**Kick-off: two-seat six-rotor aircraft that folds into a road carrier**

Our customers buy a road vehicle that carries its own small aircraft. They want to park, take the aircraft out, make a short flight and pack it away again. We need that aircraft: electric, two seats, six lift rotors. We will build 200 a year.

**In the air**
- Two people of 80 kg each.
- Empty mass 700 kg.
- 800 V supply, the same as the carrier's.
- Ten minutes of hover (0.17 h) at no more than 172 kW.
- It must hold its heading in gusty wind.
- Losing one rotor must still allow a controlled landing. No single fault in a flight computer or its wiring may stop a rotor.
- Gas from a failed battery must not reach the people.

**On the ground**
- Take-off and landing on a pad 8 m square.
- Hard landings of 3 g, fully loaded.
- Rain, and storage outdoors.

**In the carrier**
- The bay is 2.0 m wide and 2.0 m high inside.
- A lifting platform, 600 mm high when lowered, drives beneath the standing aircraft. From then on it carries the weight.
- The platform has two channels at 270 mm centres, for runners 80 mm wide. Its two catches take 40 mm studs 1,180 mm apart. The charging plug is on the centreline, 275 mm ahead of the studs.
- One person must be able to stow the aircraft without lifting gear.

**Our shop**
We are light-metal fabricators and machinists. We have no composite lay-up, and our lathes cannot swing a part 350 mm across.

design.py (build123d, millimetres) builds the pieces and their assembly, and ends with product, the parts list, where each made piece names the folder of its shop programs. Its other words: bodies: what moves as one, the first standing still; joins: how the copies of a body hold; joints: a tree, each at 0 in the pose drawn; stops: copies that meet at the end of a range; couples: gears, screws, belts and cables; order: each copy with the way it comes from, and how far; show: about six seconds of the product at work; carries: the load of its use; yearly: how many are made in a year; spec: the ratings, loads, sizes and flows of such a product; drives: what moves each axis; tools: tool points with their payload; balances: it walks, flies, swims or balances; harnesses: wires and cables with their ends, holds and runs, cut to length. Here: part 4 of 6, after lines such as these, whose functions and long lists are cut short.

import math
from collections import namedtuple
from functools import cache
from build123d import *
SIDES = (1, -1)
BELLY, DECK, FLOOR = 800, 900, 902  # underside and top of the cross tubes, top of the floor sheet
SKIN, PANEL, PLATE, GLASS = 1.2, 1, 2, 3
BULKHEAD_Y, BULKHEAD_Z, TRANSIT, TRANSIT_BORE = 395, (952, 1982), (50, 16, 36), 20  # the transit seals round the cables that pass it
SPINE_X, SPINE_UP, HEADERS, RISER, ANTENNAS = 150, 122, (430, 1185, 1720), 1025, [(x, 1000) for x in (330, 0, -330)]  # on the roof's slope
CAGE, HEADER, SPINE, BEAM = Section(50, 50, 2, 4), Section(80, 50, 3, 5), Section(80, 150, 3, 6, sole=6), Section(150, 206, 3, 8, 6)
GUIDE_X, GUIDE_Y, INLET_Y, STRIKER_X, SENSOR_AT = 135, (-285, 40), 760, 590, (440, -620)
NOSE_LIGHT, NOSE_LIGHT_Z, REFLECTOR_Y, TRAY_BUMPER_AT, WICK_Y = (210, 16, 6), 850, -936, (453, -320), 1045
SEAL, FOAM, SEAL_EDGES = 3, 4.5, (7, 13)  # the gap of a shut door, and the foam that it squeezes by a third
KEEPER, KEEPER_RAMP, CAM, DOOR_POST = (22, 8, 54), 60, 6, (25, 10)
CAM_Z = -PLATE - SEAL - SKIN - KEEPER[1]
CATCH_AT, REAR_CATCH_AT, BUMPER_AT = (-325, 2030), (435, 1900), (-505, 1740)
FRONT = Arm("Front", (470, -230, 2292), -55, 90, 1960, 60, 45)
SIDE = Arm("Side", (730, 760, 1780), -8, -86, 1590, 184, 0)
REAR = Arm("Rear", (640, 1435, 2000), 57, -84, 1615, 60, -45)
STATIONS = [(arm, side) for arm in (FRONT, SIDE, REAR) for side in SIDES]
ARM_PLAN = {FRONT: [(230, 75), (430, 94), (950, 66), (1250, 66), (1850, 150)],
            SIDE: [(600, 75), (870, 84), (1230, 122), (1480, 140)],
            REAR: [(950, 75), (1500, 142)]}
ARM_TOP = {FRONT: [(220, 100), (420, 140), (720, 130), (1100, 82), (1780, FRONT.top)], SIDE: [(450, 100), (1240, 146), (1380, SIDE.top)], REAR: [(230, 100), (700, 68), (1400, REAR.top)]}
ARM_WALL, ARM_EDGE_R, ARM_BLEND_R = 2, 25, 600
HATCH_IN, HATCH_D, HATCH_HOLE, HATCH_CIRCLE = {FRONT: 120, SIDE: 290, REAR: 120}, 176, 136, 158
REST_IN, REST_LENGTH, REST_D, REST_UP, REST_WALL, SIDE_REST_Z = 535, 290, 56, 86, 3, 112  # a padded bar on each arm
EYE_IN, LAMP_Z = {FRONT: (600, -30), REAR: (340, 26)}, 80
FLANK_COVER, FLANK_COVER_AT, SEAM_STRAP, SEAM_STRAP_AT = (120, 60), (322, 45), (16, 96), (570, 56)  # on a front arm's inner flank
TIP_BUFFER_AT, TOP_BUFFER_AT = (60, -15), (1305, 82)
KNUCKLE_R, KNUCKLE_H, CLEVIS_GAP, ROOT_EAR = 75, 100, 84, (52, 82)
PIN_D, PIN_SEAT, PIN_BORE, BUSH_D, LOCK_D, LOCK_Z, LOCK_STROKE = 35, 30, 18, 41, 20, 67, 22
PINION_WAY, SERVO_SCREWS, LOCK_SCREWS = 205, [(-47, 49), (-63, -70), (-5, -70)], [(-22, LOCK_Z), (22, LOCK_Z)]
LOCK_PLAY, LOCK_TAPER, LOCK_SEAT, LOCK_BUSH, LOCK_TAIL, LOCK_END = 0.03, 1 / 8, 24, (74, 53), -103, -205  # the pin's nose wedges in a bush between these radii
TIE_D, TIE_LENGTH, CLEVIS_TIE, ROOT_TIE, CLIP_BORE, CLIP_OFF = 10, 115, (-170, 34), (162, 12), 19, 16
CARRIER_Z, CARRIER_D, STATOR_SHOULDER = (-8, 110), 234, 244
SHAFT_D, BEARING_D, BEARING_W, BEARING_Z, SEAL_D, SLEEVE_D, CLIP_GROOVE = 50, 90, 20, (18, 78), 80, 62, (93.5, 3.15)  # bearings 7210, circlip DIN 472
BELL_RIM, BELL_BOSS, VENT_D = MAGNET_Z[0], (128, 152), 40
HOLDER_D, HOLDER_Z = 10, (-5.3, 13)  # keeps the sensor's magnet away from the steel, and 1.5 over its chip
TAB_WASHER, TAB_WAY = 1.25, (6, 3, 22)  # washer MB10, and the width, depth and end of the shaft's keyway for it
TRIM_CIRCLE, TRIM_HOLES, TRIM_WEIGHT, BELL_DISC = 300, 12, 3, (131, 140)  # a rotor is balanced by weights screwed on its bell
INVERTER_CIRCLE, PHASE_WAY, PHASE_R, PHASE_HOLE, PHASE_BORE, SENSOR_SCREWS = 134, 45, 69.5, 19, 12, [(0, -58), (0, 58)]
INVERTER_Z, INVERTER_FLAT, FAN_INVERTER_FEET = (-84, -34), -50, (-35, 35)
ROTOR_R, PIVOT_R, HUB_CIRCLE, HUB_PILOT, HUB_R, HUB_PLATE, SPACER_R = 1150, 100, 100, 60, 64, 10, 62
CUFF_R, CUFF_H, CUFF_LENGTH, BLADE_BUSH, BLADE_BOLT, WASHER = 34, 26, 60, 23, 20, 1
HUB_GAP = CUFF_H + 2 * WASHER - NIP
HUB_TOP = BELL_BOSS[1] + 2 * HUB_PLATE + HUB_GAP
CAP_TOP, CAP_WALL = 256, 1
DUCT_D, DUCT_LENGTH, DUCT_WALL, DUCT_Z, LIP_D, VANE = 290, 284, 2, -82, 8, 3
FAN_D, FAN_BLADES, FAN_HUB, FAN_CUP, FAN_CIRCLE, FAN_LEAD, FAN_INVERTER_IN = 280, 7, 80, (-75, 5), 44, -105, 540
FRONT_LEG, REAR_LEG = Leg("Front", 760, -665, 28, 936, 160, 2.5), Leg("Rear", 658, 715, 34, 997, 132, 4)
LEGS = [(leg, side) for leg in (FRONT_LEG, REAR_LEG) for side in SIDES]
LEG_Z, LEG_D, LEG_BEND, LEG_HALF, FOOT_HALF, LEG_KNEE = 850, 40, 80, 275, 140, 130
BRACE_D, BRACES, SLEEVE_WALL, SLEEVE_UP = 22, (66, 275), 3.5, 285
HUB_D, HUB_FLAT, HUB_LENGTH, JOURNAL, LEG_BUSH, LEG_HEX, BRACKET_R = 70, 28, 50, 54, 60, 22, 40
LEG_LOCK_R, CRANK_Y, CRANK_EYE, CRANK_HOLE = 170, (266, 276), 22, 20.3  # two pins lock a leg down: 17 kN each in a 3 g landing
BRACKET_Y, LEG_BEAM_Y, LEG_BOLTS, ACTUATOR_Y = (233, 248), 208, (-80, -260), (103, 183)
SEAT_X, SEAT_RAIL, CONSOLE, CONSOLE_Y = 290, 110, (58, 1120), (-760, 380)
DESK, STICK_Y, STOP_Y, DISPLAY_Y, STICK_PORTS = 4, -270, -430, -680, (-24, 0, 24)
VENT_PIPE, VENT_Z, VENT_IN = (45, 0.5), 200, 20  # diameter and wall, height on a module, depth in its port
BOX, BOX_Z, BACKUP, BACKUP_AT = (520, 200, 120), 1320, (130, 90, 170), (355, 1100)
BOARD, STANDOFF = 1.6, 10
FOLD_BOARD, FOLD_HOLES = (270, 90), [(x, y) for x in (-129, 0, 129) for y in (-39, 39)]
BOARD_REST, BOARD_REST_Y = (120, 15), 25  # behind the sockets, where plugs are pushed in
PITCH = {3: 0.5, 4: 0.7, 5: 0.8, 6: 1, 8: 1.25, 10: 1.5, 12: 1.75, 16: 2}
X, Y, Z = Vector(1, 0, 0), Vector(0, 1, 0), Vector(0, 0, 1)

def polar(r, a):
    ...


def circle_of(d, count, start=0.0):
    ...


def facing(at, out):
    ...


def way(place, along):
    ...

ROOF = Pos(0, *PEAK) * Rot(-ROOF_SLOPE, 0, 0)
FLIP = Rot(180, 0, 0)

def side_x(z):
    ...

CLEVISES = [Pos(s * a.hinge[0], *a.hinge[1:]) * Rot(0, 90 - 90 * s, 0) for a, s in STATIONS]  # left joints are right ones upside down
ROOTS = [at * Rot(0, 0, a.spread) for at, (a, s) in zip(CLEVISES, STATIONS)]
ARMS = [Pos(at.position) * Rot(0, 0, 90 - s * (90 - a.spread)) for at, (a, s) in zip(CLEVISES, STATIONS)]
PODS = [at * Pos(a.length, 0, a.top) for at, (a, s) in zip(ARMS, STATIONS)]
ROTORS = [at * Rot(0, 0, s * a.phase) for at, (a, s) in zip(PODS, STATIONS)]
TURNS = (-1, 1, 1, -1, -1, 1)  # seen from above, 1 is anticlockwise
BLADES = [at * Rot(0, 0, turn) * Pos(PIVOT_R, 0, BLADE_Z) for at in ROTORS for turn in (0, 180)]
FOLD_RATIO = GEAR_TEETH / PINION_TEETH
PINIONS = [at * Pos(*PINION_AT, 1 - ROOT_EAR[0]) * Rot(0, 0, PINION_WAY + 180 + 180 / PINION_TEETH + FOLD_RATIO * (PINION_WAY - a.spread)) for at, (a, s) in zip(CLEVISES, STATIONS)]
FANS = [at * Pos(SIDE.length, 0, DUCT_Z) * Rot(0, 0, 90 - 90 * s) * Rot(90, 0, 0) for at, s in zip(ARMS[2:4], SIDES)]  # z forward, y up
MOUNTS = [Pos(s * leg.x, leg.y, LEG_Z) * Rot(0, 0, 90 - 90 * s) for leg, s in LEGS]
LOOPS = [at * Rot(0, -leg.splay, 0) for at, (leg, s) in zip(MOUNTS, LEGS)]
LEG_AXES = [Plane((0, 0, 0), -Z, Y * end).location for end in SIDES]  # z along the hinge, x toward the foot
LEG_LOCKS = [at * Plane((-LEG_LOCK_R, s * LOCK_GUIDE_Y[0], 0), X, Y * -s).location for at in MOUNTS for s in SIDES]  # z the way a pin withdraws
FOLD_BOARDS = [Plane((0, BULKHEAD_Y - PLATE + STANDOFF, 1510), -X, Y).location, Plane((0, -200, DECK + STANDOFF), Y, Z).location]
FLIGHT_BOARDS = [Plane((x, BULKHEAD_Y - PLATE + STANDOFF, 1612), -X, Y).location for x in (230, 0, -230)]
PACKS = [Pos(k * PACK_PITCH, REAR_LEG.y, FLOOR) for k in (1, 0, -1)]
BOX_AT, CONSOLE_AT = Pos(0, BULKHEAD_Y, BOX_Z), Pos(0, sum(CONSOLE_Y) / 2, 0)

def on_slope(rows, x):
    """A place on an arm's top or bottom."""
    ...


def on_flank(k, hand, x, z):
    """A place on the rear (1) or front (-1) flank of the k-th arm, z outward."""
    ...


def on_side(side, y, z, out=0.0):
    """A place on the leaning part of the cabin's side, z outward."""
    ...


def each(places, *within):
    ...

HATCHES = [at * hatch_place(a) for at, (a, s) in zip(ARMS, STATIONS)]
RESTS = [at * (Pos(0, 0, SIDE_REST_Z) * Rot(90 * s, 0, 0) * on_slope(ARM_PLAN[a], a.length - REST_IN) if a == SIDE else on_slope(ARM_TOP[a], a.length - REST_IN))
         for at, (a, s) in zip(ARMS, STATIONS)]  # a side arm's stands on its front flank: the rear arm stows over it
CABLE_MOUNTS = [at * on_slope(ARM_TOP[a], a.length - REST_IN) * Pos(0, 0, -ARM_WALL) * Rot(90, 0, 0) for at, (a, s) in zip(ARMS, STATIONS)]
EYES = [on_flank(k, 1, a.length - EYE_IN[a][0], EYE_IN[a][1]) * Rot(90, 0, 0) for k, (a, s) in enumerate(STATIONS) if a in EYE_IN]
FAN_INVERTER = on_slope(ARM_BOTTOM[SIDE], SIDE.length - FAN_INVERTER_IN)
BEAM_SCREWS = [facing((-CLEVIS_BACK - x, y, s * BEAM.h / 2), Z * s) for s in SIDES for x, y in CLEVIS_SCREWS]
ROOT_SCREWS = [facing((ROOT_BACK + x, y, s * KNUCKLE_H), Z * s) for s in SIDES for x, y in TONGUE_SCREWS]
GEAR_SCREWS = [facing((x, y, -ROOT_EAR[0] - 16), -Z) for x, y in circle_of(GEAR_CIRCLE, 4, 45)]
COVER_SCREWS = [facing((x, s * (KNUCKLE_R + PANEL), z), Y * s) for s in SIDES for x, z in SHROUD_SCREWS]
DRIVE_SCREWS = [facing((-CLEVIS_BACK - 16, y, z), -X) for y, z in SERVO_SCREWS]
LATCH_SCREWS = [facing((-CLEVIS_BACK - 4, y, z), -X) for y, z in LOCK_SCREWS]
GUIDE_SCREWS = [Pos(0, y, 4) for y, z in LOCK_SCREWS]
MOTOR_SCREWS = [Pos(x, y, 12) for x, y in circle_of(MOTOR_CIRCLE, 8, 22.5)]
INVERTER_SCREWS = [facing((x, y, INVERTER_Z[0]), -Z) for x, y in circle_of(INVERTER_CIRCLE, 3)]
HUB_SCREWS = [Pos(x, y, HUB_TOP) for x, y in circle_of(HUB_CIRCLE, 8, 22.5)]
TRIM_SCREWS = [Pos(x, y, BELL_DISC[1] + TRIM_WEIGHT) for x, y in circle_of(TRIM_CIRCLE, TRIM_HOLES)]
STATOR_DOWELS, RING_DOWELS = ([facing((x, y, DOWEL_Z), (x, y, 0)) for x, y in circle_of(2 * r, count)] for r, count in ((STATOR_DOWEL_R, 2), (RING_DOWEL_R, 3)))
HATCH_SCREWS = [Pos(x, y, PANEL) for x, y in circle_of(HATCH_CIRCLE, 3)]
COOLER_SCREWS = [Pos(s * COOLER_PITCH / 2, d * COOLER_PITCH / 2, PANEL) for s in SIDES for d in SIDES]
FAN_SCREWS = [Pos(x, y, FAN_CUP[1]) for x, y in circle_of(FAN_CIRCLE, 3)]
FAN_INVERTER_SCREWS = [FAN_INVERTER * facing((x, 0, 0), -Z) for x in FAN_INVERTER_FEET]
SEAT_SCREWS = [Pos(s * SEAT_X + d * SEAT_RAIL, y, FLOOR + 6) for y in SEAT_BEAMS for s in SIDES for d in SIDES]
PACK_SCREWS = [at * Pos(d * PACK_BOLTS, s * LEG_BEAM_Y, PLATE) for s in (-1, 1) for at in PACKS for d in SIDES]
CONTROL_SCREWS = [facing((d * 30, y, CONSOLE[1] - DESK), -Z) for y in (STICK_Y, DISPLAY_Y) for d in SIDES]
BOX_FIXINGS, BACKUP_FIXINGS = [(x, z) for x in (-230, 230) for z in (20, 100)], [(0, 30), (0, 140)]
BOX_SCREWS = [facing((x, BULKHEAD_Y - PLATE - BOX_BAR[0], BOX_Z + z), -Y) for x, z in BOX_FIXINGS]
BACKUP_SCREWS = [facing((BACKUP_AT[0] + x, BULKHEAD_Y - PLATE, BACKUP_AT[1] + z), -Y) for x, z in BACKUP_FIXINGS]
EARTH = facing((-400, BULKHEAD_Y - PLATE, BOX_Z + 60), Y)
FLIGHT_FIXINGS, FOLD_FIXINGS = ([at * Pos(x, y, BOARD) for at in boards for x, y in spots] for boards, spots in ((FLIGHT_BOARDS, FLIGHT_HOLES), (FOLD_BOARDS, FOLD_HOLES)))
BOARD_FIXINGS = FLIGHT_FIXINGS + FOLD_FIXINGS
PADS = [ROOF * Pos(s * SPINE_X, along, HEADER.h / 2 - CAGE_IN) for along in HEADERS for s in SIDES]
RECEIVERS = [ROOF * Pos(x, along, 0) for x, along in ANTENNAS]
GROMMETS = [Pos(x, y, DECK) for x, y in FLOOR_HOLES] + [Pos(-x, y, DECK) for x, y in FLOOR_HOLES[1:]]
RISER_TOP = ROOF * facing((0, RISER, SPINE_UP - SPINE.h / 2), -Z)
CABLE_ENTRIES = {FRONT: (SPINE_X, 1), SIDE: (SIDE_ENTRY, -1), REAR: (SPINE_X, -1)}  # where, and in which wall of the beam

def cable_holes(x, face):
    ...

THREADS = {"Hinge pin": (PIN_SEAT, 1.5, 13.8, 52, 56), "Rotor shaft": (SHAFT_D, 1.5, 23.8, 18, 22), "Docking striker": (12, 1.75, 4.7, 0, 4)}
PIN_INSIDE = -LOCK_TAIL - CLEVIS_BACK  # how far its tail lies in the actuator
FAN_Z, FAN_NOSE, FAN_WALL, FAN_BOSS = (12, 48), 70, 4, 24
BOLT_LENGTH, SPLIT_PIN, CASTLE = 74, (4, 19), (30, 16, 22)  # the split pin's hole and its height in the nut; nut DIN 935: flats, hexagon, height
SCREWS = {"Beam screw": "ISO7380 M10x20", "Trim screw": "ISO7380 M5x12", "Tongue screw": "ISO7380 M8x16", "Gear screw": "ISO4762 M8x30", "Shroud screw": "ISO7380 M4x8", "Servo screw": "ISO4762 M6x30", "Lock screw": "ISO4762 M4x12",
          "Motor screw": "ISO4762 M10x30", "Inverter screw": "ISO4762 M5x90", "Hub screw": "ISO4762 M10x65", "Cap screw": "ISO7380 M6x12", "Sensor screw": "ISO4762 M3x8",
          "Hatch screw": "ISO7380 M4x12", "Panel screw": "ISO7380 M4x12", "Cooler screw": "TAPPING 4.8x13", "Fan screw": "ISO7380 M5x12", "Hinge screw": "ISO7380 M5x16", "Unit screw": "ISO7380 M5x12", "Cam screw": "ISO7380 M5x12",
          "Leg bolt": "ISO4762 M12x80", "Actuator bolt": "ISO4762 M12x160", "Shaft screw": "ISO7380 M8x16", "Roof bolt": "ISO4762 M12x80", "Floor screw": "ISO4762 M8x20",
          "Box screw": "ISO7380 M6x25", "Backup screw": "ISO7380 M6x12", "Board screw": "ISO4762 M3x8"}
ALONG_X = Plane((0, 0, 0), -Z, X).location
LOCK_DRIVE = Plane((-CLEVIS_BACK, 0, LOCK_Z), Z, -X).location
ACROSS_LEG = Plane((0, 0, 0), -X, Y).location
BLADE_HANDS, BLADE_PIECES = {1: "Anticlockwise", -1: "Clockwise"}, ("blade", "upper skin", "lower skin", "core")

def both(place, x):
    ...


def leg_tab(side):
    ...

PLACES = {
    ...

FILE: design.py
    "Stow bumper": [on_side(s, *BUMPER_AT, SEAL + PLATE) for s in SIDES] + both(Pos(0, TRAY_BUMPER_AT[1], BELLY - SKIN) * FLIP, TRAY_BUMPER_AT[0]),
    # fold joints
    **{name: CLEVISES for name in ("Clevis", "Knuckle shroud", "Fold servo")},
    "Arm root": ROOTS,
    "Hinge bush": each(CLEVISES, Pos(0, 0, CLEVIS_GAP), FLIP * Pos(0, 0, CLEVIS_GAP)),
    "Hinge pin": each(ROOTS, Location(), FLIP),
    "Hinge shim": each(ROOTS, Pos(0, 0, ROOT_EAR[1]), FLIP * Pos(0, 0, ROOT_EAR[1])),
    "Pin nut": each(ROOTS, Pos(0, 0, ROOT_EAR[0]) * FLIP, Pos(0, 0, -ROOT_EAR[0])),
    "Fold gear": each(ROOTS, Pos(0, 0, -ROOT_EAR[0])),
    "Gear screw": each(ROOTS, *GEAR_SCREWS),
    "Fold pinion": PINIONS,
    "Fold servo shaft": PINIONS,
    "Pinion clip": each(PINIONS, Pos(0, 0, -1.1)),
    "Servo screw": each(CLEVISES, *DRIVE_SCREWS),
    "Lock pin": each(CLEVISES, Pos(LOCK_TAIL, 0, LOCK_Z) * ALONG_X),
    "Lock bush": each(CLEVISES, Pos(0, 0, LOCK_Z) * ALONG_X),
    "Lock blank": [at * Rot(0, 0, -other.spread) * Pos(0, 0, LOCK_Z) * ALONG_X for at, (a, s) in zip(ROOTS, STATIONS) for other in (FRONT, SIDE, REAR) if other != a],
    **{name: each(CLEVISES, LOCK_DRIVE) + LEG_LOCKS for name in ("Lock actuator", "Lock rod")},
    "Lock screw": each(CLEVISES, *LATCH_SCREWS) + each(LEG_LOCKS, *GUIDE_SCREWS),
    "Shroud screw": each(CLEVISES, *COVER_SCREWS),
    "Tie post": each(CLEVISES, Pos(*CLEVIS_TIE, -96)) + each(ROOTS, Pos(*ROOT_TIE, -96)),
    "Cable clip": each(CLEVISES, Pos(*CLEVIS_TIE, 0)) + each(ROOTS, Pos(*ROOT_TIE, 0)),
    "Beam screw": each(CLEVISES, *BEAM_SCREWS),
    "Tongue screw": each(ROOTS, *ROOT_SCREWS),
    # arms
    **{f"{a.name} {half} shell": ARMS[2 * k:2 * k + 2] for k, a in enumerate((FRONT, SIDE, REAR)) for half in ("upper", "lower")},
    "Cable mount": CABLE_MOUNTS,
    "Arm hatch": HATCHES,
    "Hatch screw": each(HATCHES, *HATCH_SCREWS),
    "Cooling fan": HATCHES,
    "Cooler screw": each(HATCHES, *COOLER_SCREWS),
    "Rest bracket": RESTS,
    "Rest rod": each(RESTS, Pos(0, 0, REST_UP) * ALONG_X),
    "Rest pad": each(RESTS, Pos(0, 0, REST_UP) * ALONG_X),
    "Stow eye": EYES,
    "Flank cover": [on_flank(k, -1, *FLANK_COVER_AT) for k in (0, 1)],
    "Seam strap": [on_flank(k, -1, *SEAM_STRAP_AT) for k in (0, 1)],
    "Tip buffer": [on_flank(k, 1, a.length - TIP_BUFFER_AT[0], TIP_BUFFER_AT[1]) for k, (a, s) in enumerate(STATIONS) if a != SIDE],
    "Top buffer": [at * Pos(0, -s * TOP_BUFFER_AT[1], 0) * on_slope(ARM_TOP[SIDE], TOP_BUFFER_AT[0]) for at, s in zip(ARMS[2:4], SIDES)],
    # lift motors
    **{name: PODS for name in ("Motor seat", "Pod ring", "Stator carrier", "Stator", "Bearing spacer", "Bearing circlip", "Shaft seal", "Inverter")},
    "Motor screw": each(PODS, *MOTOR_SCREWS),
    "Inverter screw": each(PODS, *INVERTER_SCREWS),
    "Bearing outer ring": each(PODS, *(Pos(0, 0, z) for z in BEARING_Z)),
    "Bearing inner ring": each(PODS, *(Pos(0, 0, z) for z in BEARING_Z)),
    "Angle sensor": each(PODS, Pos(0, 0, CARRIER_Z[0] - BOARD)),
    "Sensor screw": each(PODS, *(Pos(x, y, CARRIER_Z[0] - BOARD) * FLIP for x, y in SENSOR_SCREWS)),
    **{name: ROTORS for name in ("Rotor shaft", "Inner spacer", "Seal sleeve", "Motor bell", "Magnet ring", "Magnet holder", "Cap post")},
    "Tab washer": each(ROTORS, Pos(0, 0, BEARING_Z[0]) * FLIP),
    "Shaft nut": each(ROTORS, Pos(0, 0, BEARING_Z[0] - TAB_WASHER) * FLIP),
    "Motor dowel": each(PODS, *STATOR_DOWELS) + each(ROTORS, *RING_DOWELS),
    "Trim weight": each(ROTORS, TRIM_SCREWS[3] * Pos(0, 0, -TRIM_WEIGHT)),
    "Trim screw": each(ROTORS, TRIM_SCREWS[3]),
    "Sensor magnet": each(ROTORS, Pos(0, 0, HOLDER_Z[0])),
    "Phase grommet": each(PODS, Pos(*polar(PHASE_R, PHASE_WAY), CARRIER_Z[0])),
    # rotors
    "Hub plate": each(ROTORS, Pos(0, 0, BELL_BOSS[1]), Pos(0, 0, HUB_TOP - HUB_PLATE)),
    "Hub spacer": each(ROTORS, Pos(0, 0, BELL_BOSS[1] + HUB_PLATE)),
    "Hub screw": each(ROTORS, *HUB_SCREWS),
    **{f"{hand} {piece}": [at for k, at in enumerate(BLADES) if TURNS[k // 2] == turn] for turn, hand in BLADE_HANDS.items() for piece in BLADE_PIECES},
    "Blade bush": BLADES,
    "Friction washer": each(BLADES, Pos(0, 0, -HUB_GAP / 2), Pos(0, 0, HUB_GAP / 2 - WASHER)),

    "Blade bolt": each(BLADES, Pos(0, 0, -HUB_GAP / 2 - HUB_PLATE) * FLIP),
    "Blade nut": each(BLADES, Pos(0, 0, HUB_GAP / 2 + HUB_PLATE)),
    "Split pin": each(BLADES, facing((0, 0, HUB_GAP / 2 + HUB_PLATE + SPLIT_PIN[1]), Y)),
    "Hub cap": each(ROTORS[:2] + ROTORS[4:], Pos(0, 0, CAP_TOP) * FLIP),
    "Side hub cap": each(ROTORS[2:4], Pos(0, 0, CAP_TOP) * FLIP),
    "Cap screw": each(ROTORS, Pos(0, 0, CAP_TOP)),
    # yaw fans
    **{name: FANS for name in ("Duct", "Fan cup", "Fan motor", "Fan motor shaft", "Fan")},
    "Duct lip": each(FANS, *(Pos(0, 0, s * (DUCT_LENGTH + LIP_D) / 2) for s in SIDES)),
    "Fan vane": each(FANS, *(Rot(0, 0, a) for a in (90, 210, 330))),
    "Duct grommet": each(FANS, facing((0, DUCT_D / 2, FAN_LEAD), -Y)),
    "Fan screw": each(FANS, *FAN_SCREWS),
    "Fan nut": each(FANS, Pos(0, 0, FAN_Z[1])),
    "Fan inverter": each(ARMS[2:4], FAN_INVERTER * Pos(0, 0, ARM_WALL)),
    "Navigation light": each(ARMS[2:4], Plane((SIDE.length + ARM_PLAN[SIDE][-1][1], 0, LAMP_Z), Y, X).location),
    # legs
    "Front leg": LOOPS[:2],
    "Rear leg": LOOPS[2:],
    "Front foot sleeve": LOOPS[:2],
    "Rear foot sleeve": LOOPS[2:],
    "Top rung": each(LOOPS, Pos(0, 0, -BRACES[0]) * ACROSS_LEG),
    "Front rung": each(LOOPS[:2], Pos(0, 0, -BRACES[1]) * ACROSS_LEG),
    "Rear rung": each(LOOPS[2:], Pos(0, 0, -BRACES[1]) * ACROSS_LEG),
    "Leg tab": [at * leg_tab(s) for at, s in zip(LOOPS[2:], SIDES)],
    "Leg hub": each(each(LOOPS, *LEG_AXES), Pos(0, 0, LEG_HALF - HUB_LENGTH / 2)),
    "Shaft cap": each(each(LOOPS, *LEG_AXES), Pos(0, 0, LEG_HALF + HUB_LENGTH / 2)),
    "Shaft screw": each(each(LOOPS, *LEG_AXES), Pos(0, 0, LEG_HALF + HUB_LENGTH / 2 + 3)),
    "Leg shaft": each(LOOPS, LEG_AXES[0]),
    "Leg actuator output": each(LOOPS, LEG_AXES[0]),
    "Leg actuator": MOUNTS,
    "Leg bracket": each(MOUNTS, *(Plane((0, s * BRACKET_Y[1], 0), X, Y * -s).location for s in SIDES)),
    "Leg bush": each(MOUNTS, *(facing((0, s * BRACKET_Y[1], 0), Y * -s) for s in SIDES)),
    "Leg crank": each(MOUNTS, *(Plane((0, s * sum(CRANK_Y) / 2, 0), -X, Y).location for s in SIDES)),
    "Lock guide": each(LEG_LOCKS, FLIP),
    "Leg lock pin": each(LEG_LOCKS, Pos(0, 0, PIN_INSIDE) * FLIP),
    "Actuator bolt": each(MOUNTS, facing((LEG_BOLTS[0], ACTUATOR_Y[0], 0), -Y)),
    "Leg bolt": each(MOUNTS, facing((LEG_BOLTS[1], ACTUATOR_Y[1], 0), -Y), *(facing((x, -ACTUATOR_Y[1], 0), Y) for x in LEG_BOLTS)),
    "Lock nut": each(MOUNTS, *(facing((x, s * BRACKET_Y[1], 0), Y * s) for s in SIDES for x in LEG_BOLTS)),
    # cockpit, supply and sensors
    "Seat": both(Pos(0, 0, FLOOR), SEAT_X),
    "Control stick": [Pos(0, STICK_Y, CONSOLE[1])],
    "Display": [Pos(0, DISPLAY_Y, CONSOLE[1])],
    "Stop button": [Pos(0, STOP_Y, CONSOLE[1])],
    "Button nut": [Pos(0, STOP_Y, CONSOLE[1] - DESK) * FLIP],
    "Unit screw": CONTROL_SCREWS + each(ARMS[2:4], *FAN_INVERTER_SCREWS),
    "Battery module": PACKS,
    "Battery cover": PACKS,
    "Vent pipe": each(PACKS, Plane((0, 0, VENT_Z), -X, Y).location),
    "Floor screw": SEAT_SCREWS + PACK_SCREWS,
    "Rivet nut": [Pos(at.position.X, at.position.Y, DECK) for at in SEAT_SCREWS + PACK_SCREWS],
    "Distribution box": [BOX_AT],
    "Backup battery": [Pos(BACKUP_AT[0], BULKHEAD_Y, BACKUP_AT[1])],
    "Box screw": BOX_SCREWS,
    "Backup screw": BACKUP_SCREWS,
    "Earth stud": [EARTH],
    "Earth nut": [EARTH * Pos(0, 0, PLATE + 1)],
    "Flight computer": FLIGHT_BOARDS,
    "Board rest": each(FLIGHT_BOARDS, Pos(0, BOARD_REST_Y)),
    "Computer cover": each(FLIGHT_BOARDS, Pos(0, 0, BOARD)),
    "Fold controller": FOLD_BOARDS,
    "Board screw": each(FLIGHT_FIXINGS, Pos(0, 0, PANEL)) + FOLD_FIXINGS,
    "Standoff": each(BOARD_FIXINGS, Pos(0, 0, -BOARD - STANDOFF)),
    "Grommet": GROMMETS,
    "Beam grommet": [Pos(0, *a.hinge[1:]) * facing(hole.at, hole.along) for a, entry in CABLE_ENTRIES.items() for hole in cable_holes(*entry)],
    "Spine grommet": both(RISER_TOP * FLIP, SPINE_X),
    "Charge inlet": [Pos(0, INLET_Y, BELLY - SKIN)],
    "Radar altimeter": [Pos(SENSOR_AT[0], SENSOR_AT[1], BELLY - SKIN) * FLIP],
    "Landing camera": [Pos(-SENSOR_AT[0], SENSOR_AT[1], BELLY - SKIN) * FLIP],
    "GNSS antenna": RECEIVERS,
    "Beacon": [facing((0, FRONT.hinge[1] - BEAM.w / 2, FRONT.hinge[2] + 35), -Y)],
}


# ---------------------------------------------------------------- materials and bought parts

SHEET, TUBE, STRONG, STEEL = "aluminium 5052-H32", "aluminium 6061-T6", "aluminium 7075-T6", "alloy steel 42CrMo4"
BLACK, GRAPHITE, WHITE, SMOKED = "#17171c paint", "#2b2c35 paint", "#e6e8ee paint", "#35435c clear plastic"
MADE = [
    (TUBE, BLACK, ["Front cross tube", "Rear cross tube", "Seat beam", "Tail beam", "Sill", "Door pillar", "Beam post", "Beam hanger", "Tail post", "Roof hoop", "Roof header", "Hinge post",
                   "Crush sleeve", "Cable rail", "Docking guide", "Door post", "Door rail", "Fan cup", "Duct lip",
                   "Floor stringer", "Striker boss", "Box bar", "Catch stay", "Rear catch stay", "Post brace", "Latch keeper"]),
    (TUBE, GRAPHITE, ["Front beam", "Side beam", "Rear beam", "Spine", "Spine flange", "Spine strap", "Roof pad", "Cable riser"]),
    (TUBE, "aluminium", ["Motor seat", "Stator carrier", "Bearing spacer", "Cap post", "Magnet holder", "Rest rod"]),
    (STRONG, "aluminium", ["Tie post", "Leg shaft", "Lock guide"]),
    (TUBE, WHITE, ["Motor bell"]),
    (SHEET, WHITE, ["Right side panel", "Left side panel", "Roof", "Tail panel", "Right belly panel", "Left belly panel", "Right door", "Left door"]),
    (SHEET, BLACK, ["Side floor", "Centre floor", "Bulkhead", "Bulkhead head", "Bulkhead skirt", "Flank cover", "Seam strap", "Cross member", "Keel panel", "Console side", "Console top", "Console end", "Door rib", "Stow catch", "Rear catch", "Knuckle shroud", "Pod ring", "Hub cap", "Side hub cap", "Duct", "Fan vane"]),
    (SHEET, GRAPHITE, ["Nose panel", "Arm hatch", "Rest bracket", "Stow eye", *(f"{a.name} {half} shell" for a in (FRONT, SIDE, REAR) for half in ("upper", "lower"))]),
    (SHEET, "aluminium", ["Battery cover", "Beam rib", "Computer cover"]),
    (SHEET, "#26262b paint", [f"{hand} {side} skin" for hand in BLADE_HANDS.values() for side in ("upper", "lower")]),
    (STRONG, GRAPHITE, ["Clevis", "Arm root"]),
    (STRONG, "black anodised aluminium", ["Hub plate", "Hub spacer", "Leg bracket"]),
    (STEEL, BLACK, ["Front leg", "Front rung", "Top rung", "Leg hub", "Leg crank", "Leg tab"]),
    (STEEL, "#8d99ad paint", ["Rear leg", "Rear rung"]),
    (STEEL, "nickel steel", ["Hinge pin", "Lock pin", "Lock bush", "Leg lock pin", "Rotor shaft", "Seal sleeve", "Inner spacer"]),
    (STEEL, "blackened steel", ["Fold gear", "Fold pinion", "Docking striker"]),
    ("stainless steel 304", "stainless steel", ["Shaft cap", "Latch cam", "Vent pipe"]),
    ("phosphor bronze", "bronze", ["Hinge bush", "Leg bush"]),
    ("PC", SMOKED, ["Windscreen", "Right window", "Left window"]),
    (STRONG, "#26262b paint", ["Anticlockwise blade", "Clockwise blade"]),
    ("aluminium A356", BLACK, ["Fan"]),
    ("acetal (POM)", "black plastic", ["Friction washer"]),
    ("foam", "black foam", ["Right door seal", "Left door seal", "Intake filter", "Rest pad"]),
    ("FR4", "green", ["Flight computer", "Fold controller", "Angle sensor"]),
]


def thread(d, start, along, length, male=False, pitch=None):
    return {"male": male, "d": d, "pitch": pitch or PITCH[d], "from": list(start), "to": list(Vector(start) + along * length)}


def unit(name, grams, finish="black paint", material="aluminium", **more):
    return {"bought": name, "grams": grams, "finish": finish, "material": material, **more}


LIFT_MOTOR = "frameless outer-rotor motor 338 x 78, potted winding, 800 V, 240 N m, 340 N m for two minutes, 2000 rpm"
FOLD_SERVO = "brushless servo gear motor 28 V 100 W, planetary and worm 1000:1, 55 N m, 110 N m peak, with brake, absolute encoder and CAN drive"
LOCK_ACTUATOR = "linear screw actuator 28 V 15 W, 500 N, stroke 22, self-locking, with sprung rod, two end switches and CAN drive"
LEG_ACTUATOR = "hollow-shaft rotary actuator 28 V 60 W, worm and planetary 3000:1, 120 N m, 200 N m peak, with brake, encoder and CAN drive"
FAN_MOTOR = "brushless motor 70 x 88, 800 V 5 kW, 9000 rpm, with sealed bearings"
MAIN_BEARING, DOOR_HINGE, DOOR_LATCH = "sealed angular-contact ball bearing 7210 B-2RS, 50 x 90 x 20", "torque hinge 60 mm, 4 N m, with stop", "quarter-turn door latch with handle and detent"
BOUGHT = {
    **{name: {"bought": size} for name, size in SCREWS.items()},
    "Lock nut": {"bought": "ISO7040 M12"}, "Motor dowel": {"bought": "ISO2338 6x10"}, "Fan nut": {"bought": "ISO7040 M10"},
    "Earth nut": {"bought": "ISO7040 M6"}, "Earth stud": {"bought": "STUD M6x16"},
    "Pinion clip": {"bought": "DIN6799 9"}, "Standoff": {"bought": "STANDOFF M3x10"}, "Sensor magnet": {"bought": "MAGNET 6x3"},  # magnetised across its diameter
    "Stator": unit(LIFT_MOTOR, 10100, "copper", "steel"),
    "Magnet ring": unit(LIFT_MOTOR, 4450, "steel", "steel"),
    "Bearing inner ring": unit(MAIN_BEARING, 220, "steel", "steel"),
    "Bearing outer ring": unit(MAIN_BEARING, 250, "steel", "steel"),
    "Bearing circlip": unit("circlip DIN 472 90 x 3", 35, "blackened steel", "spring steel"),
    "Shaft seal": unit("radial shaft seal 62 x 80 x 10 NBR", 30, "black rubber", "rubber NBR"),
    "Shaft nut": unit("slotted nut KM10, M50 x 1.5", 140, "steel", "steel", threads=[thread(SHAFT_D, (0, 0, 0), Z, 11, pitch=1.5)]),
    "Pin nut": unit("slotted nut KM6, M30 x 1.5", 43, "steel", "steel", threads=[thread(PIN_SEAT, (0, 0, 0), Z, 7, pitch=1.5)]),
    "Tab washer": unit("tab washer MB10, 50 x 74 x 1.25", 16, "steel", "steel"),
    "Trim weight": unit("balance washer 5.3 x 20 x 3", 7, "zinc steel", "steel"),
    "Beam screw": unit("close-tolerance button head aircraft screw M10 x 20, grip 6, 1100 MPa", 18, "blackened steel", "steel", threads=[thread(10, (0, 0, -BEAM.flange), -Z, 14, True)]),
    "Blade bolt": unit("close-tolerance aircraft bolt M20 x 1.5 x 74, grip 46, drilled, 1100 MPa", 235, "zinc steel", "steel", threads=[thread(BLADE_BOLT, (0, 0, -46), -Z, BOLT_LENGTH - 46, True, 1.5)]),
    "Blade nut": unit("castle nut DIN 935 M20 x 1.5", 70, "zinc steel", "steel", threads=[thread(BLADE_BOLT, (0, 0, 0), Z, CASTLE[2], pitch=1.5)]),
    "Split pin": unit("split pin ISO 1234 4 x 40", 4, "zinc steel", "steel"),
    "Blade bush": unit("steel-backed PTFE-lined bush ISO 3547, 20 x 23 x 25", 19, "steel", "steel"),
    **{f"{hand} core": unit(f"closed-cell epoxy resin, expanding to 0.1 g/cm3, cast in the {hand.lower()} blade", 85, "black plastic", "resin") for hand in BLADE_HANDS.values()},
    "Inverter": unit("sealed silicon-carbide inverter 800 V 80 kW, IP67, with two isolated 28 V and CAN inputs, and a fused outlet for a second drive", 2700, "aluminium"),
    "Fold servo": unit(FOLD_SERVO, 1400),
    "Fold servo shaft": unit(FOLD_SERVO, 100, "steel", "steel"),
    "Lock actuator": unit(LOCK_ACTUATOR, 280),
    "Lock rod": unit(LOCK_ACTUATOR, 40, "steel", "steel", threads=[thread(6, (0, 0, 3), -Z, 10, True)]),
    "Leg actuator": unit(LEG_ACTUATOR, 2300),
    "Leg actuator output": unit(LEG_ACTUATOR, 400, "steel", "steel"),
    "Fan motor": unit(FAN_MOTOR, 1500, threads=[thread(5, (x, y, 0), -Z, 10) for x, y in circle_of(FAN_CIRCLE, 3)]),
    "Fan motor shaft": unit(FAN_MOTOR, 120, "steel", "steel", threads=[thread(10, (0, 0, FAN_Z[1] - 2), Z, 16, True)]),
    "Fan inverter": unit("reversing inverter 800 V 6 kW, with isolated CAN and 28 V lamp outlet", 550, "aluminium", threads=[thread(5, (x, 0, 0), Z, 13) for x in FAN_INVERTER_FEET]),
    "Battery module": unit("lithium-ion battery 800 V 12.7 kWh in a sealed fire-proof case, with burst disc, management board, thermistors, protection, fuse, service plug and two contactors", 60000, "dark grey paint"),
    "Distribution box": unit("power distribution unit 800 V, three fused channels, precharge, charge contactor, interlock, crash switch, insulation monitor, two converters to 28 V 600 W with fused outlets", 9000, "aluminium", threads=[thread(6, (x, 0, z), Y, 14) for x, z in BOX_FIXINGS]),
    "Backup battery": unit("lithium iron phosphate battery 26 V 10 Ah, with protection and thermistor", 2600, "black plastic", "ABS V0", threads=[thread(6, (x, 0, z), Y, 14) for x, z in BACKUP_FIXINGS]),
    "Charge inlet": unit("floating docking connector 1000 V 100 A, with pilot and data contacts", 700, "black plastic", "PBT-GF30 V0"),
    "Seat": unit("aircraft bucket seat with rails and four-point harness", 7500, "grey fabric"),
    "Control stick": unit("three-axis control stick with three separate channels, each CAN, 28 V 1 W", 700, "black plastic", threads=[thread(5, (x, 0, 0), Z, 14) for x in (-30, 30)]),
    "Display": unit("15 inch display computer, CAN, 28 V 25 W", 1900, "black plastic", threads=[thread(5, (x, 0, 0), Z, 14) for x in (-30, 30)]),
    "Stop button": unit("guarded emergency stop button 22 mm, four changeover contacts, M12 socket", 110, "red plastic", "PA6", threads=[thread(22, (0, 0, 0), -Z, 20, True, 1)]),
    "Button nut": unit("panel nut M22 x 1", 5, "black plastic", "PA6", threads=[thread(22, (0, 0, 0), Z, 6, pitch=1)]),
    "GNSS antenna": unit("satellite receiver with antenna and compass, CAN, 28 V 1 W", 150, "white plastic", "ASA"),
    "Radar altimeter": unit("radar altimeter, CAN, 28 V 3 W", 200, "black plastic", "ASA"),
    "Landing camera": unit("landing camera with image processor, CAN, 28 V 4 W", 180, "black plastic", "ASA"),
    "Beacon": unit("LED beacon 28 V 3 W", 30, "white plastic", "PC"),
    "Navigation light": unit("LED navigation light 28 V 3 W", 90, "black plastic", "PC"),
    "Stow bumper": unit("rubber buffer 48 x 52", 90, "black rubber", "rubber EPDM"),
    "Front foot sleeve": unit("self-fusing rubber tape, wound 3.5 thick", 500, "black rubber", "rubber EPDM"),
    "Rear foot sleeve": unit("self-fusing rubber tape 50 wide, wound 3.5 thick", 500, "black rubber", "rubber EPDM"),
    "Hinge leaf": unit(DOOR_HINGE, 70),
    "Hinge strap": unit(DOOR_HINGE, 60),
    "Latch body": unit(DOOR_LATCH, 35, material="zinc", threads=[thread(20, (0, 0, 0), -Z, 13.5, True, 1.5)]),
    "Latch handle": unit(DOOR_LATCH, 110, material="zinc", threads=[thread(5, (0, 0, CAM_Z - CAM + 0.2), Z, 14.8)]),
    "Latch nut": unit("panel nut M20 x 1.5", 12, "zinc steel", "steel", threads=[thread(20, (0, 0, 0), Z, 6, pitch=1.5)]),
    "Cable clip": unit("crossover cable clip, rod 10, bundle 19", 2, "black plastic", "PA6"),
    "Cable mount": unit("bonded cable clip 28 x 28, bundle 19", 3, "black plastic", "PA6"),
    "Grommet": unit("rubber grommet 26 x 32 x 2", 4, "black rubber", "rubber EPDM"),
    "Beam grommet": unit("rubber grommet 40 x 46 x 3", 5, "black rubber", "rubber EPDM"),
    "Spine grommet": unit("rubber grommet 40 x 46 x 6", 6, "black rubber", "rubber EPDM"),
    "Duct grommet": unit("rubber grommet 12 x 16 x 2", 1, "black rubber", "rubber EPDM"),
    "Phase grommet": unit("silicone sealing grommet 12 x 19 x 20", 5, "black rubber", "silicone"),
    "Pad seal": unit("sealing grommet 39 x 52 x 1.2", 7, "black rubber", "rubber EPDM"),
    "Riser seal": unit("sealing grommet 54 x 67 x 1.2", 9, "black rubber", "rubber EPDM"),
    "Cable transit": unit("split fire-stop cable transit 50 x 36, bundle 20", 30, "black rubber", "silicone"),
    "Lock blank": unit("push-in blanking plug 24", 4, "black plastic", "PA6"),
    "Tip buffer": unit("rubber buffer 22 x 25", 10, "black rubber", "rubber EPDM"),
    "Top buffer": unit("rubber buffer 90 x 30 x 34", 80, "black rubber", "rubber EPDM"),
    "Nose light": unit("LED light bar 28 V 3 W", 40, "grey plastic", "PC"),
    "Docking reflector": unit("self-adhesive reflector 75 x 30", 12, "grey plastic", "acrylic"),
    "Static wick": unit("static discharge wick, 72 long", 6, "black plastic", "PA6"),
    "Board rest": unit("self-adhesive nylon strip 15 x 8, 120 long", 16, "white plastic", "PA6"),
    "Roof plug": unit("push-in rubber plug 20", 3, "black rubber", "rubber EPDM"),
    "Sill plug": unit("ribbed tube plug 50 x 50", 12, "black plastic", "LDPE"),
    "Cooling fan": unit("axial fan 92 x 92 x 25, 28 V 9 W", 110, "black plastic", "PBT-GF30 V0"),
    "Cam washer": unit("large washer ISO 7093, 5.3 x 15 x 1.2", 1.5, "zinc steel", "steel"),
    "Hinge shim": unit("shim ring DIN 988, 35 x 45 x 0.5", 2.5, "steel", "steel"),
    "Panel nut": unit("blind rivet nut M4, small head", 1.2, "zinc steel", "steel", threads=[thread(4, (0, 0, 0), -Z, 9)]),
    "Rivet nut": unit("blind rivet nut M8", 6, "zinc steel", "steel", threads=[thread(8, (0, 0, 1.5), -Z, 17.5)]),
}
PIECES = {name: {"folder": name.lower().replace(" ", "_"), "material": material, "finish": finish} for material, finish, names in MADE for name in names} | BOUGHT
for name, start, length in (("Hinge pin", 42, 10), ("Rotor shaft", 5, 13), ("Docking striker", 4, 16)):
    PIECES[name]["threads"] = [thread(THREADS[name][0], (0, 0, start), Z, length, True, THREADS[name][1])]

PIECES["Roof"]["inside"] = GRAPHITE

# ---------------------------------------------------------------- bodies, joins, joints and the order of assembly

def of(name, k, per=1):
    """The copies of a piece that belong to the k-th unit."""
    return [f"{name}-{k * per + j + 1}" for j in range(per)]


def one(name, k=0):
    return f"{name}-{k + 1}"


def every(*names):
    return [copy for name in names for copy in of(name, 0, len(PLACES[name]))]


def place_of(copy):
    name, _, number = copy.rpartition("-")
    return PLACES[name][int(number) - 1]


def listed(vector):
    return [round(v, 4) for v in vector]


def put(copies, *moves, frame=Location()):
    """A step of the order; the moves lead from the copies' place outward."""
    step = {"put": [copies] if isinstance(copies, str) else copies}
    moves = [way(frame, Vector(move)) for move in moves]
    if len(moves) == 1:
        return step | {"from": [round(v, 6) for v in moves[0].normalized()], "travel": round(moves[0].length)}
    return step | {"path": [listed(move) for move in moves]} if moves else step


def driven_in(copies, travel, *further):
    """Steps for screws, nuts and the like, which come along their own z; further moves lead out of the cabin."""
    ways = {}
    for copy in copies:
        ways.setdefault(tuple(v + 0.0 for v in listed(way(place_of(copy), Z))), []).append(copy)
    return [put(same, way(place_of(same[0]), Z) * travel, *further) for same in ways.values()]


def group(name, *steps):
    return {"group": name, "steps": list(steps)}


def join(kind, first, second):
    first, second = ([c] if isinstance(c, str) else c for c in (first, second))
    pairs = zip(first, second) if len(first) == len(second) else [(a, b) for a in first for b in second]
    joins.extend([a, b, kind] for a, b in pairs)


def joint(name, kind, on, place, axis, **more):
    joints.append({"name": name, "type": kind, "on": on, "moves": name, "at": listed(place.position), "axis": list(way(place, axis)), **more})


bodies, joins, joints, stops, couples, drives, order = {"cabin": ["Sill-1"]}, [], [], [], [], [], []
HANDS = ("right", "left")
ARM_NAMES = [f"{a.name.lower()} {HANDS[s < 0]}" for a, s in STATIONS]
LEG_NAMES = [f"{leg.name.lower()} {HANDS[s < 0]} leg" for leg, s in LEGS]
LEG_LOCK_NAMES = [f"{name} lock {j + 1}" for name in LEG_NAMES for j in range(len(SIDES))]
LOCK_RATING = {"rated": 500, "peak": 800, "speed": 10}
# On its legs the aircraft brings its side arms half way forward, then folds a front and a rear arm in turn: its centre of mass stays
# well ahead of the rear feet. The legs fold, and the side arms finish, once the van carries it.
HALF_WAY, FOLD_TURNS = -45, (0, 4, 1, 5)
PARKED = (45, 135, -164, 14, 129, 51)  # the folded blades then lie along the front and rear arms, and across the nose
SIDE_PANELS = ["Right side panel-1", "Left side panel-1"]


def build_shell():
    """Cage and skins, TIG welded in one jig."""
    tubes = every("Front cross tube", "Rear cross tube", "Seat beam", "Tail beam")
    for k, panel in enumerate(SIDE_PANELS):
        posts = [one(name, k) for name in ("Door pillar", "Tail post")]
        join("weld", one("Sill", k), tubes + posts + [one(name, k) for name in ("Beam post", "Roof hoop")])
        join("weld", one("Side floor", k), tubes)
        join("weld", one("Roof hoop", k), posts + [one("Beam hanger", k)] + every("Roof header"))
        join("weld", "Side beam-1", [one("Beam post", k), one("Beam hanger", k), panel])
        join("weld", one("Door pillar", k), ["Bulkhead-1", "Cable rail-1"])
        join("weld", panel, [one(name, k) for name in ("Side floor", "Hinge post", "Stow catch", "Catch stay", "Rear catch", "Rear catch stay", "Latch keeper")] + ["Roof-1", "Nose panel-1", "Bulkhead-1"])
        join("weld", [one(name, k) for name in ("Post brace", "Post brace", "Catch stay", "Rear catch stay")], [one(name, k) for name in ("Hinge post", "Roof hoop", "Roof hoop", "Door pillar")])
        join("weld", tubes[k], every("Floor stringer"))
    sleeves = every("Crush sleeve")
    join("weld", sleeves, [tube for tube in every("Roof header") for _ in SIDES] + [tube for tube in tubes[:4] for _ in range(4)] + tubes[:2])
    join("weld", "Tail beam-1", every("Striker boss"))
    join("weld", "Bulkhead-1", every("Box bar", "Bulkhead head"))  # the seams round the bulkhead get a bead of fire-proof sealant
    join("weld", "Keel panel-1", tubes[2:] + every("Docking guide"))
    order.extend([
        put(tubes), put(sleeves[len(PADS):], Y * -55, Z * 200), put(every("Floor stringer", "Striker boss"), Z * 200),
        put(every("Sill"), Z * 200), put(every("Side floor"), Z * 200), put("Keel panel-1", Z * -100), put(every("Docking guide"), Z * -100),
        put(every("Door pillar", "Beam post", "Tail post", "Hinge post"), Z * 200), put("Side beam-1", Z * 400), put(every("Beam hanger"), Z * 200),
        put("Roof hoop-1", (0, -100, 1200)), put("Roof hoop-2", (0, -100, 1200)), put(every("Roof header"), Z * 200, frame=ROOF), *driven_in(sleeves[:len(PADS)], 80),
        put(["Bulkhead-1", "Cable rail-1"], X * 1400), put(every("Box bar"), X * 1400), put("Bulkhead head-1", Z * 300),
        *(put([one(name, k) for name in ("Post brace", "Catch stay", "Rear catch stay")], X * 300 * s) for k, s in enumerate(SIDES)),
        put(SIDE_PANELS[0], X * 400), put(["Roof-1", "Nose panel-1"], X * -1400), put(SIDE_PANELS[1], X * -400)])
    for k, s in enumerate(SIDES):
        order.extend([put([one("Stow catch", k), one("Rear catch", k)], X * 200 * s), put(one("Latch keeper", k), Y * -150, X * 200 * s)])


def build_roof_frame():
    """Welded aside and given its four knuckles, then bolted to the cage."""
    flanges = every("Spine flange")
    for k in range(len(SIDES)):
        join("weld", one("Spine", k), flanges[k::2] + [one("Cable riser", k)] + every("Roof pad")[k::2] + of("Spine strap", k, 2))
        join("glue", every("Beam rib")[k::2], ["Front beam-1", "Rear beam-1"])
        join("weld", flanges[k::2], ["Front beam-1", "Rear beam-1"])
    steps = [put("Front beam-1"), *(put(copies, Y * 100) for copies in (flanges[:2], every("Spine"), flanges[2:], "Rear beam-1")),
             *driven_in(every("Spine strap"), 30, Z * -400), put(every("Roof pad", "Cable riser"), Z * -100, frame=ROOF), *driven_in(every("Beam rib"), -600),
             put(every("Spine grommet"), Z * -120, frame=ROOF)]
    join("press", every("Roof plug"), "Roof-1")
    order.extend(driven_in(every("Roof plug", "Pad seal", "Riser seal"), 30))
    for k, (arm, side) in enumerate(STATIONS):
        (order if arm == SIDE else steps).extend(knuckle_steps(k))
    bolts = every("Roof bolt")
    order.extend([group("roof frame", *steps), put("@roof frame", Z * 400, frame=ROOF), *driven_in(bolts[:2], 100, Z * -300, Y * -1500), *driven_in(bolts[2:], 100, Y * -30, Z * -300, Y * 1200)])


def build_leg(k):
    (leg, side), name, mount, loop = LEGS[k], LEG_NAMES[k], MOUNTS[k], LOOPS[k]
    tube, rungs, sleeve = one(f"{leg.name} leg", k % 2), [one("Top rung", k), one(f"{leg.name} rung", k % 2)], one(f"{leg.name} foot sleeve", k % 2)
    hubs, cranks, tabs = of("Leg hub", k, 2), of("Leg crank", k, 2), of("Leg tab", k - 2) if leg == REAR_LEG else []
    actuator, ends = [one("Leg actuator", k), one("Leg actuator output", k)], of("Shaft cap", k, 2) + of("Shaft screw", k, 2)
    bodies[name] = [tube, *rungs, sleeve, *hubs, *cranks, *tabs, one("Leg shaft", k), actuator[1], *ends]
    join("weld", tube, hubs + rungs + tabs)
    join("weld", hubs, cranks)  # in a jig that takes the journals and the cranks' eyes
    join("glue", sleeve, tube)  # the tape fuses to itself and grips the tube by its stretch
    join("press", of("Leg bush", k, 2), of("Leg bracket", k, 2))
    above = f"side {HANDS[side < 0]}"
    first = dict.fromkeys(LEG_LOCK_NAMES[2 * k:2 * k + 2], LOCK_STROKE) | ({f"{above} lock": LOCK_STROKE, f"{above} arm": SIDE.stowed - SIDE.spread} if leg == REAR_LEG else {})
    joint(name, "hinge", "cabin", mount, -Y, range=[0, leg.travel], after=first)  # it folds once the van carries the cabin
    drives.append({"joint": name, "by": actuator, "rated": 120, "peak": 200, "speed": 6, "brake": True})
    steps = [put(tube), put(hubs, Z * 100, frame=loop), put(cranks, X * -100, frame=mount), put(rungs, X * 100, frame=loop), *(put(tab, Y * 100, frame=place_of(tab)) for tab in tabs), put(sleeve) | {"in_place": "wound"}]
    for j, end in enumerate(SIDES):
        bush, bracket = one("Leg bush", 2 * k + j), f"{name} bracket {j + 1}"
        steps += [group(bracket, put(one("Leg bracket", 2 * k + j)), put(bush, Y * 30 * end, frame=mount)), put(f"@{bracket}", Y * -25 * end, X * -150, frame=mount)]
    steps += [put(actuator, X * -150, frame=mount), put(one("Leg shaft", k), Y * 650, frame=mount), *driven_in(ends[:2], 20), *driven_in(ends[2:], 30)]
    nuts = of("Lock nut", k, 4)  # those behind the cranks are held there, and their bolts turned
    order.extend([group(name, *steps), put(f"@{name}", X * 500, frame=mount), put(nuts[::2], Z * -120), *driven_in(of("Actuator bolt", k), 170), *driven_in(of("Leg bolt", k, 3), 90), *driven_in(nuts[1::2], 25)])
    for j in range(len(SIDES)):
        build_leg_lock(2 * k + j, one(f"{leg.name} cross tube", (j + (side < 0)) % 2))


def build_leg_lock(k, tube):
    name, number, guide, pin = LEG_LOCK_NAMES[k], len(STATIONS) + k, one("Lock guide", k), one("Leg lock pin", k)
    actuator = [one("Lock actuator", number), one("Lock rod", number)]
    bodies[name] = [pin, actuator[1]]
    join("glue", guide, [tube, one("Leg bracket", k)])  # retaining compound
    joint(name, "slide", "cabin", LEG_LOCKS[k], Z, range=[0, LOCK_STROKE])
    drives.append({"joint": name, "by": actuator, **LOCK_RATING})
    order.extend([group(name, put(actuator), *driven_in([pin], 30), *driven_in([guide], 130), *driven_in(of("Lock screw", number, 2), 120)), put(f"@{name}", way(LEG_LOCKS[k], Z) * 105, Z * -200)])


def build_cabin():
    """Floor, supply, boards and cockpit."""
    count = len(BOARD_FIXINGS) - len(FOLD_HOLES)
    standoffs, screws, nuts = every("Standoff"), every("Board screw"), every("Rivet nut")
    join("weld", "Console top-1", every("Console side", "Console end"))
    join("weld", every("Console side") * 2, sorted(every("Console end") * 2))
    join("press", every("Sill plug"), every("Sill"))
    join("press", "Bulkhead-1", standoffs[:count] + ["Earth stud-1"])
    join("press", "Centre floor-1", standoffs[count:])
    join("glue", "Bulkhead-1", every("Board rest"))
    join("crimp", nuts, [one("Seat beam", k // 4) for k in range(8)] + [one("Rear cross tube", 1 - k // 6) for k in range(12)])
    join("crimp", PANEL_NUTS["tray"] + PANEL_NUTS["belly"], [tube for tube in every("Front cross tube", "Seat beam") + every("Rear cross tube")[::-1] for _ in range(4)])
    join("crimp", PANEL_NUTS["tail"], [skin for skin in SIDE_PANELS + ["Roof-1"] for _ in range(3)])
    join("crimp", PANEL_NUTS["console"], "Centre floor-1")
    join("glue", "Centre floor-1", every("Front cross tube", "Seat beam", "Rear cross tube", "Tail beam", "Floor stringer"))
    join("glue", ["Charge inlet-1", "Static wick-1", "Intake filter-1", "Beacon-1"], ["Keel panel-1", "Keel panel-1", "Nose panel-1", "Front beam-1"])
    join("glue", every("GNSS antenna"), "Roof-1")
    under_tray = every("Radar altimeter", "Landing camera", "Docking reflector") + of("Stow bumper", 1, 2)
    join("glue", "Cross member-1", under_tray + ["Nose light-1"])
    join("glue", ["Bulkhead skirt-1", "Cable transit-1"] + every("Vent pipe"), ["Bulkhead-1", "Centre floor-1"] + every("Battery module"))  # fire-proof sealant
    order.extend([
        put(nuts, Z * 30), *driven_in(PANEL_NUTS["tray"] + PANEL_NUTS["belly"] + PANEL_NUTS["tail"], 20), put(every("Sill plug"), Y * 600),
        put(every("Grommet")[1:], Z * 30), put(["Charge inlet-1", "Static wick-1"], Z * -150), put("Beacon-1", Y * -50), *driven_in(every("GNSS antenna"), 50),
        group("floor", put("Centre floor-1"), put(standoffs[count:], Z * -30), put("Grommet-1", Z * 30)), put("@floor", Z * 4, Y * 2600), *driven_in(PANEL_NUTS["console"], 20),
        put("Intake filter-1", Z * 3, Y * 500, Z * 200, X * 1300), *(put(copy, Y * -150, Z * 200, X * 1400) for copy in ("Cable transit-1", "Bulkhead skirt-1")),
        group("cross member", put("Cross member-1"), put(under_tray, Z * -100), put("Nose light-1", Y * -30)), put("@cross member", Z * -120, Y * -1200),
        *driven_in(PANEL_SCREWS["tray"], 20), put(standoffs[:count] + ["Earth stud-1"], Y * -30), put(every("Board rest"), Y * 30),
        put(every("Flight computer") + ["Fold controller-1"], Y * 100, Z * -30, Y * 1100), put(every("Computer cover"), Y * 1200), put("Fold controller-2", Z * 300, Y * -1200),
        *driven_in(screws, 20), put("Backup battery-1", Y * 1200), *driven_in(every("Backup screw"), 20)])
    for k in range(len(PACKS)):
        order.extend([group(f"pack {k + 1}", put(one("Battery module", k)), put(one("Battery cover", k), Z * 350)), put(f"@pack {k + 1}", Y * 1200)])
    order.extend([
        *driven_in(every("Floor screw")[len(SEAT_SCREWS):], 400, Y * 1200), put(every("Vent pipe", "Distribution box"), Y * 1200), *driven_in(every("Box screw", "Earth nut"), 30),
        group("console", put("Console top-1"), put(every("Console side"), Z * -50), put(every("Console end"), Z * -250), put(["Control stick-1", "Display-1", "Stop button-1"], Z * 60), put("Button nut-1", Z * -250), *driven_in(of("Unit screw", 0, 4), 250)),
        put("@console", Z * 150, Y * -1500), *driven_in(PANEL_SCREWS["console"], 20)])
    for k, s in enumerate(SIDES):
        order.append(put(one("Seat", k), Y * -120, Z * 90, X * 700 * s))
        for row, clear in ((k, -120), (k + 2, 170)):
            order.extend(driven_in(of("Floor screw", row, 2), 25, Y * clear, Z * 90, X * 700 * s))


def before_folding(k):
    """An arm is unlocked first. A front or rear arm waits for its turn, with the blades folded."""
    first = {f"{ARM_NAMES[k]} lock": LOCK_STROKE}
    for j in (2, 3, *FOLD_TURNS[:FOLD_TURNS.index(k) + 1]) if k in FOLD_TURNS else ():
        name, arm = ARM_NAMES[j], STATIONS[j][0]
        first |= {f"{name} lock": LOCK_STROKE, f"{name} rotor": PARKED[j], f"{name} blade 1": 90, f"{name} blade 2": -90}
        first |= {f"{name} arm": HALF_WAY if arm == SIDE else arm.stowed - arm.spread} if j != k else {}
    return first


def knuckle_steps(k):
    (arm, side), name, clevis, root = STATIONS[k], ARM_NAMES[k], CLEVISES[k], ROOTS[k]
    fold, lock, pinion = f"{name} arm", f"{name} lock", f"{name} pinion"
    servo, actuator = [one("Fold servo", k), one("Fold servo shaft", k)], [one("Lock actuator", k), one("Lock rod", k)]
    posts, clips = (every(piece)[k::6] for piece in ("Tie post", "Cable clip"))
    pins, nuts, bushes = (of(piece, k, 2) for piece in ("Hinge pin", "Pin nut", "Hinge bush"))
    seats = [one("Lock bush", k), *of("Lock blank", k, 2)]
    bodies[fold] = [one("Arm root", k), one("Fold gear", k), *seats, posts[1], clips[1], *pins, *nuts, *of("Hinge shim", k, 2), *of("Gear screw", k, 4)]
    bodies[pinion] = [one("Fold pinion", k), servo[1], one("Pinion clip", k)]
    bodies[lock] = [one("Lock pin", k), actuator[1]]
    join("press", one("Clevis", k), bushes)
    join("press", one("Arm root", k), pins + seats)
    join("glue", posts, [one("Clevis", k), one("Arm root", k)])
    join("clamp", clips, posts)
    join("glue", nuts, pins)  # thread locker
    joint(lock, "slide", "cabin", clevis * LOCK_DRIVE, Z, range=[0, LOCK_STROKE])
    joint(fold, "hinge", "cabin", clevis, Z, range=sorted([0, arm.stowed - arm.spread]), after=before_folding(k))
    joint(pinion, "hinge", "cabin", PINIONS[k], Z)
    couples.append({"follows": pinion, "drive": fold, "ratio": -FOLD_RATIO, "between": [one("Fold pinion", k), one("Fold gear", k)]})
    drives.extend([{"joint": fold, "by": servo, "rated": 150, "peak": 300, "speed": 6, "brake": True}, {"joint": lock, "by": actuator, **LOCK_RATING}])
    # The tongues are bedded in liquid shim, on a release film, which takes up the extrusion's tolerance: the knuckle comes out for its servo and lock
    screws = of("Beam screw", k, len(BEAM_SCREWS))
    inside = [screw for screw in screws if arm == SIDE and abs(place_of(screw).position.X) < side_x(place_of(screw).position.Z)]
    return [
        group(f"{name} knuckle", put(one("Arm root", k)), *driven_in(seats, -30), put(one("Knuckle shroud", k), Y * 250, frame=root), put(one("Fold gear", k), X * -250, frame=clevis), *driven_in(of("Gear screw", k, 4), 70),
              group(f"{name} clevis", put(one("Clevis", k)), *(put(bush, Z * -25 * s, X * 120, frame=clevis) for bush, s in zip(bushes, SIDES))), put(f"@{name} clevis", X * -250, frame=clevis),
              put(of("Hinge shim", k, 2), Y * math.copysign(250, -arm.spread), frame=clevis),
              *driven_in(pins, 80), *(put(nut, Z * -48 * s, X * 220, frame=root) for nut, s in zip(nuts, SIDES)), *driven_in(of("Shroud screw", k, 4), 15),
              group(lock, put(actuator), put(one("Lock pin", k), X * 30, frame=clevis)), put(f"@{lock}", X * -150, frame=clevis), *driven_in(of("Lock screw", k, 2), 120),
              group(pinion, put(servo), put(one("Fold pinion", k), Z * -60, frame=clevis), put(one("Pinion clip", k), X * -14, Z * -40, frame=PINIONS[k])),
              put(f"@{pinion}", X * -160, frame=clevis), *driven_in(of("Servo screw", k, len(SERVO_SCREWS)), 150), put(posts, Z * -130, frame=clevis),
              put(clips[0], Z * 30, X * -150, frame=clevis), put(clips[1], Z * 30, X * 150, frame=root)),
        *driven_in(of("Beam grommet", k), 40, X * 600 * side), put(f"@{name} knuckle", X * 400, frame=clevis), *driven_in([screw for screw in screws if screw not in inside], 20),
        *driven_in(inside, 200, Y * 120, X * -250 * side, Y * 1200)]


def duct_steps(j):
    vanes, lips, duct, cup = of("Fan vane", j, 3), of("Duct lip", j, 2), one("Duct", j), one("Fan cup", j)
    join("weld", duct, vanes + lips + [one("Side upper shell", j), one("Side lower shell", j)])
    join("weld", cup, vanes)
    steps = [put(cup), put(vanes, Z * -120, frame=FANS[j]), put(duct, Z * -300, frame=FANS[j]), *(put(lip, Z * 30 * s, frame=FANS[j]) for lip, s in zip(lips, SIDES))]
    return [group(f"{HANDS[j]} duct", *steps), put(f"@{HANDS[j]} duct", Z * -200)]


def fan_steps(j):
    name, arm = f"{HANDS[j]} fan", f"{ARM_NAMES[2 + j]} arm"
    motor, feet = [one("Fan motor", j), one("Fan motor shaft", j)], of("Unit screw", 2 + j, 2)
    bodies[arm] += [one(piece, j) for piece in ("Duct", "Fan cup", "Fan motor", "Fan inverter", "Navigation light", "Duct grommet")] + of("Fan vane", j, 3) + of("Duct lip", j, 2) + of("Fan screw", j, 3) + feet
    bodies[name] = [one("Fan", j), motor[1], one("Fan nut", j)]
    join("glue", one("Navigation light", j), one("Side upper shell", j))
    joint(name, "hinge", arm, FANS[j], Z)
    drives.append({"joint": name, "by": motor, "rated": 4, "peak": 6, "speed": 9000 * 6})
    return [put(one("Duct grommet", j), Y * -20, Z * -100, frame=FANS[j]), put(motor, Z * -220, frame=FANS[j]), *driven_in(of("Fan screw", j, 3), 170), *driven_in(of("Fan", j), 170), *driven_in(of("Fan nut", j), 120), *driven_in(of("Navigation light", j), 40),
            put(one("Fan inverter", j), Z * 15, X * (FAN_INVERTER_IN - HATCH_IN[SIDE] - 3), Z * -300, frame=ARMS[2 + j]), *driven_in(feet, 30)]
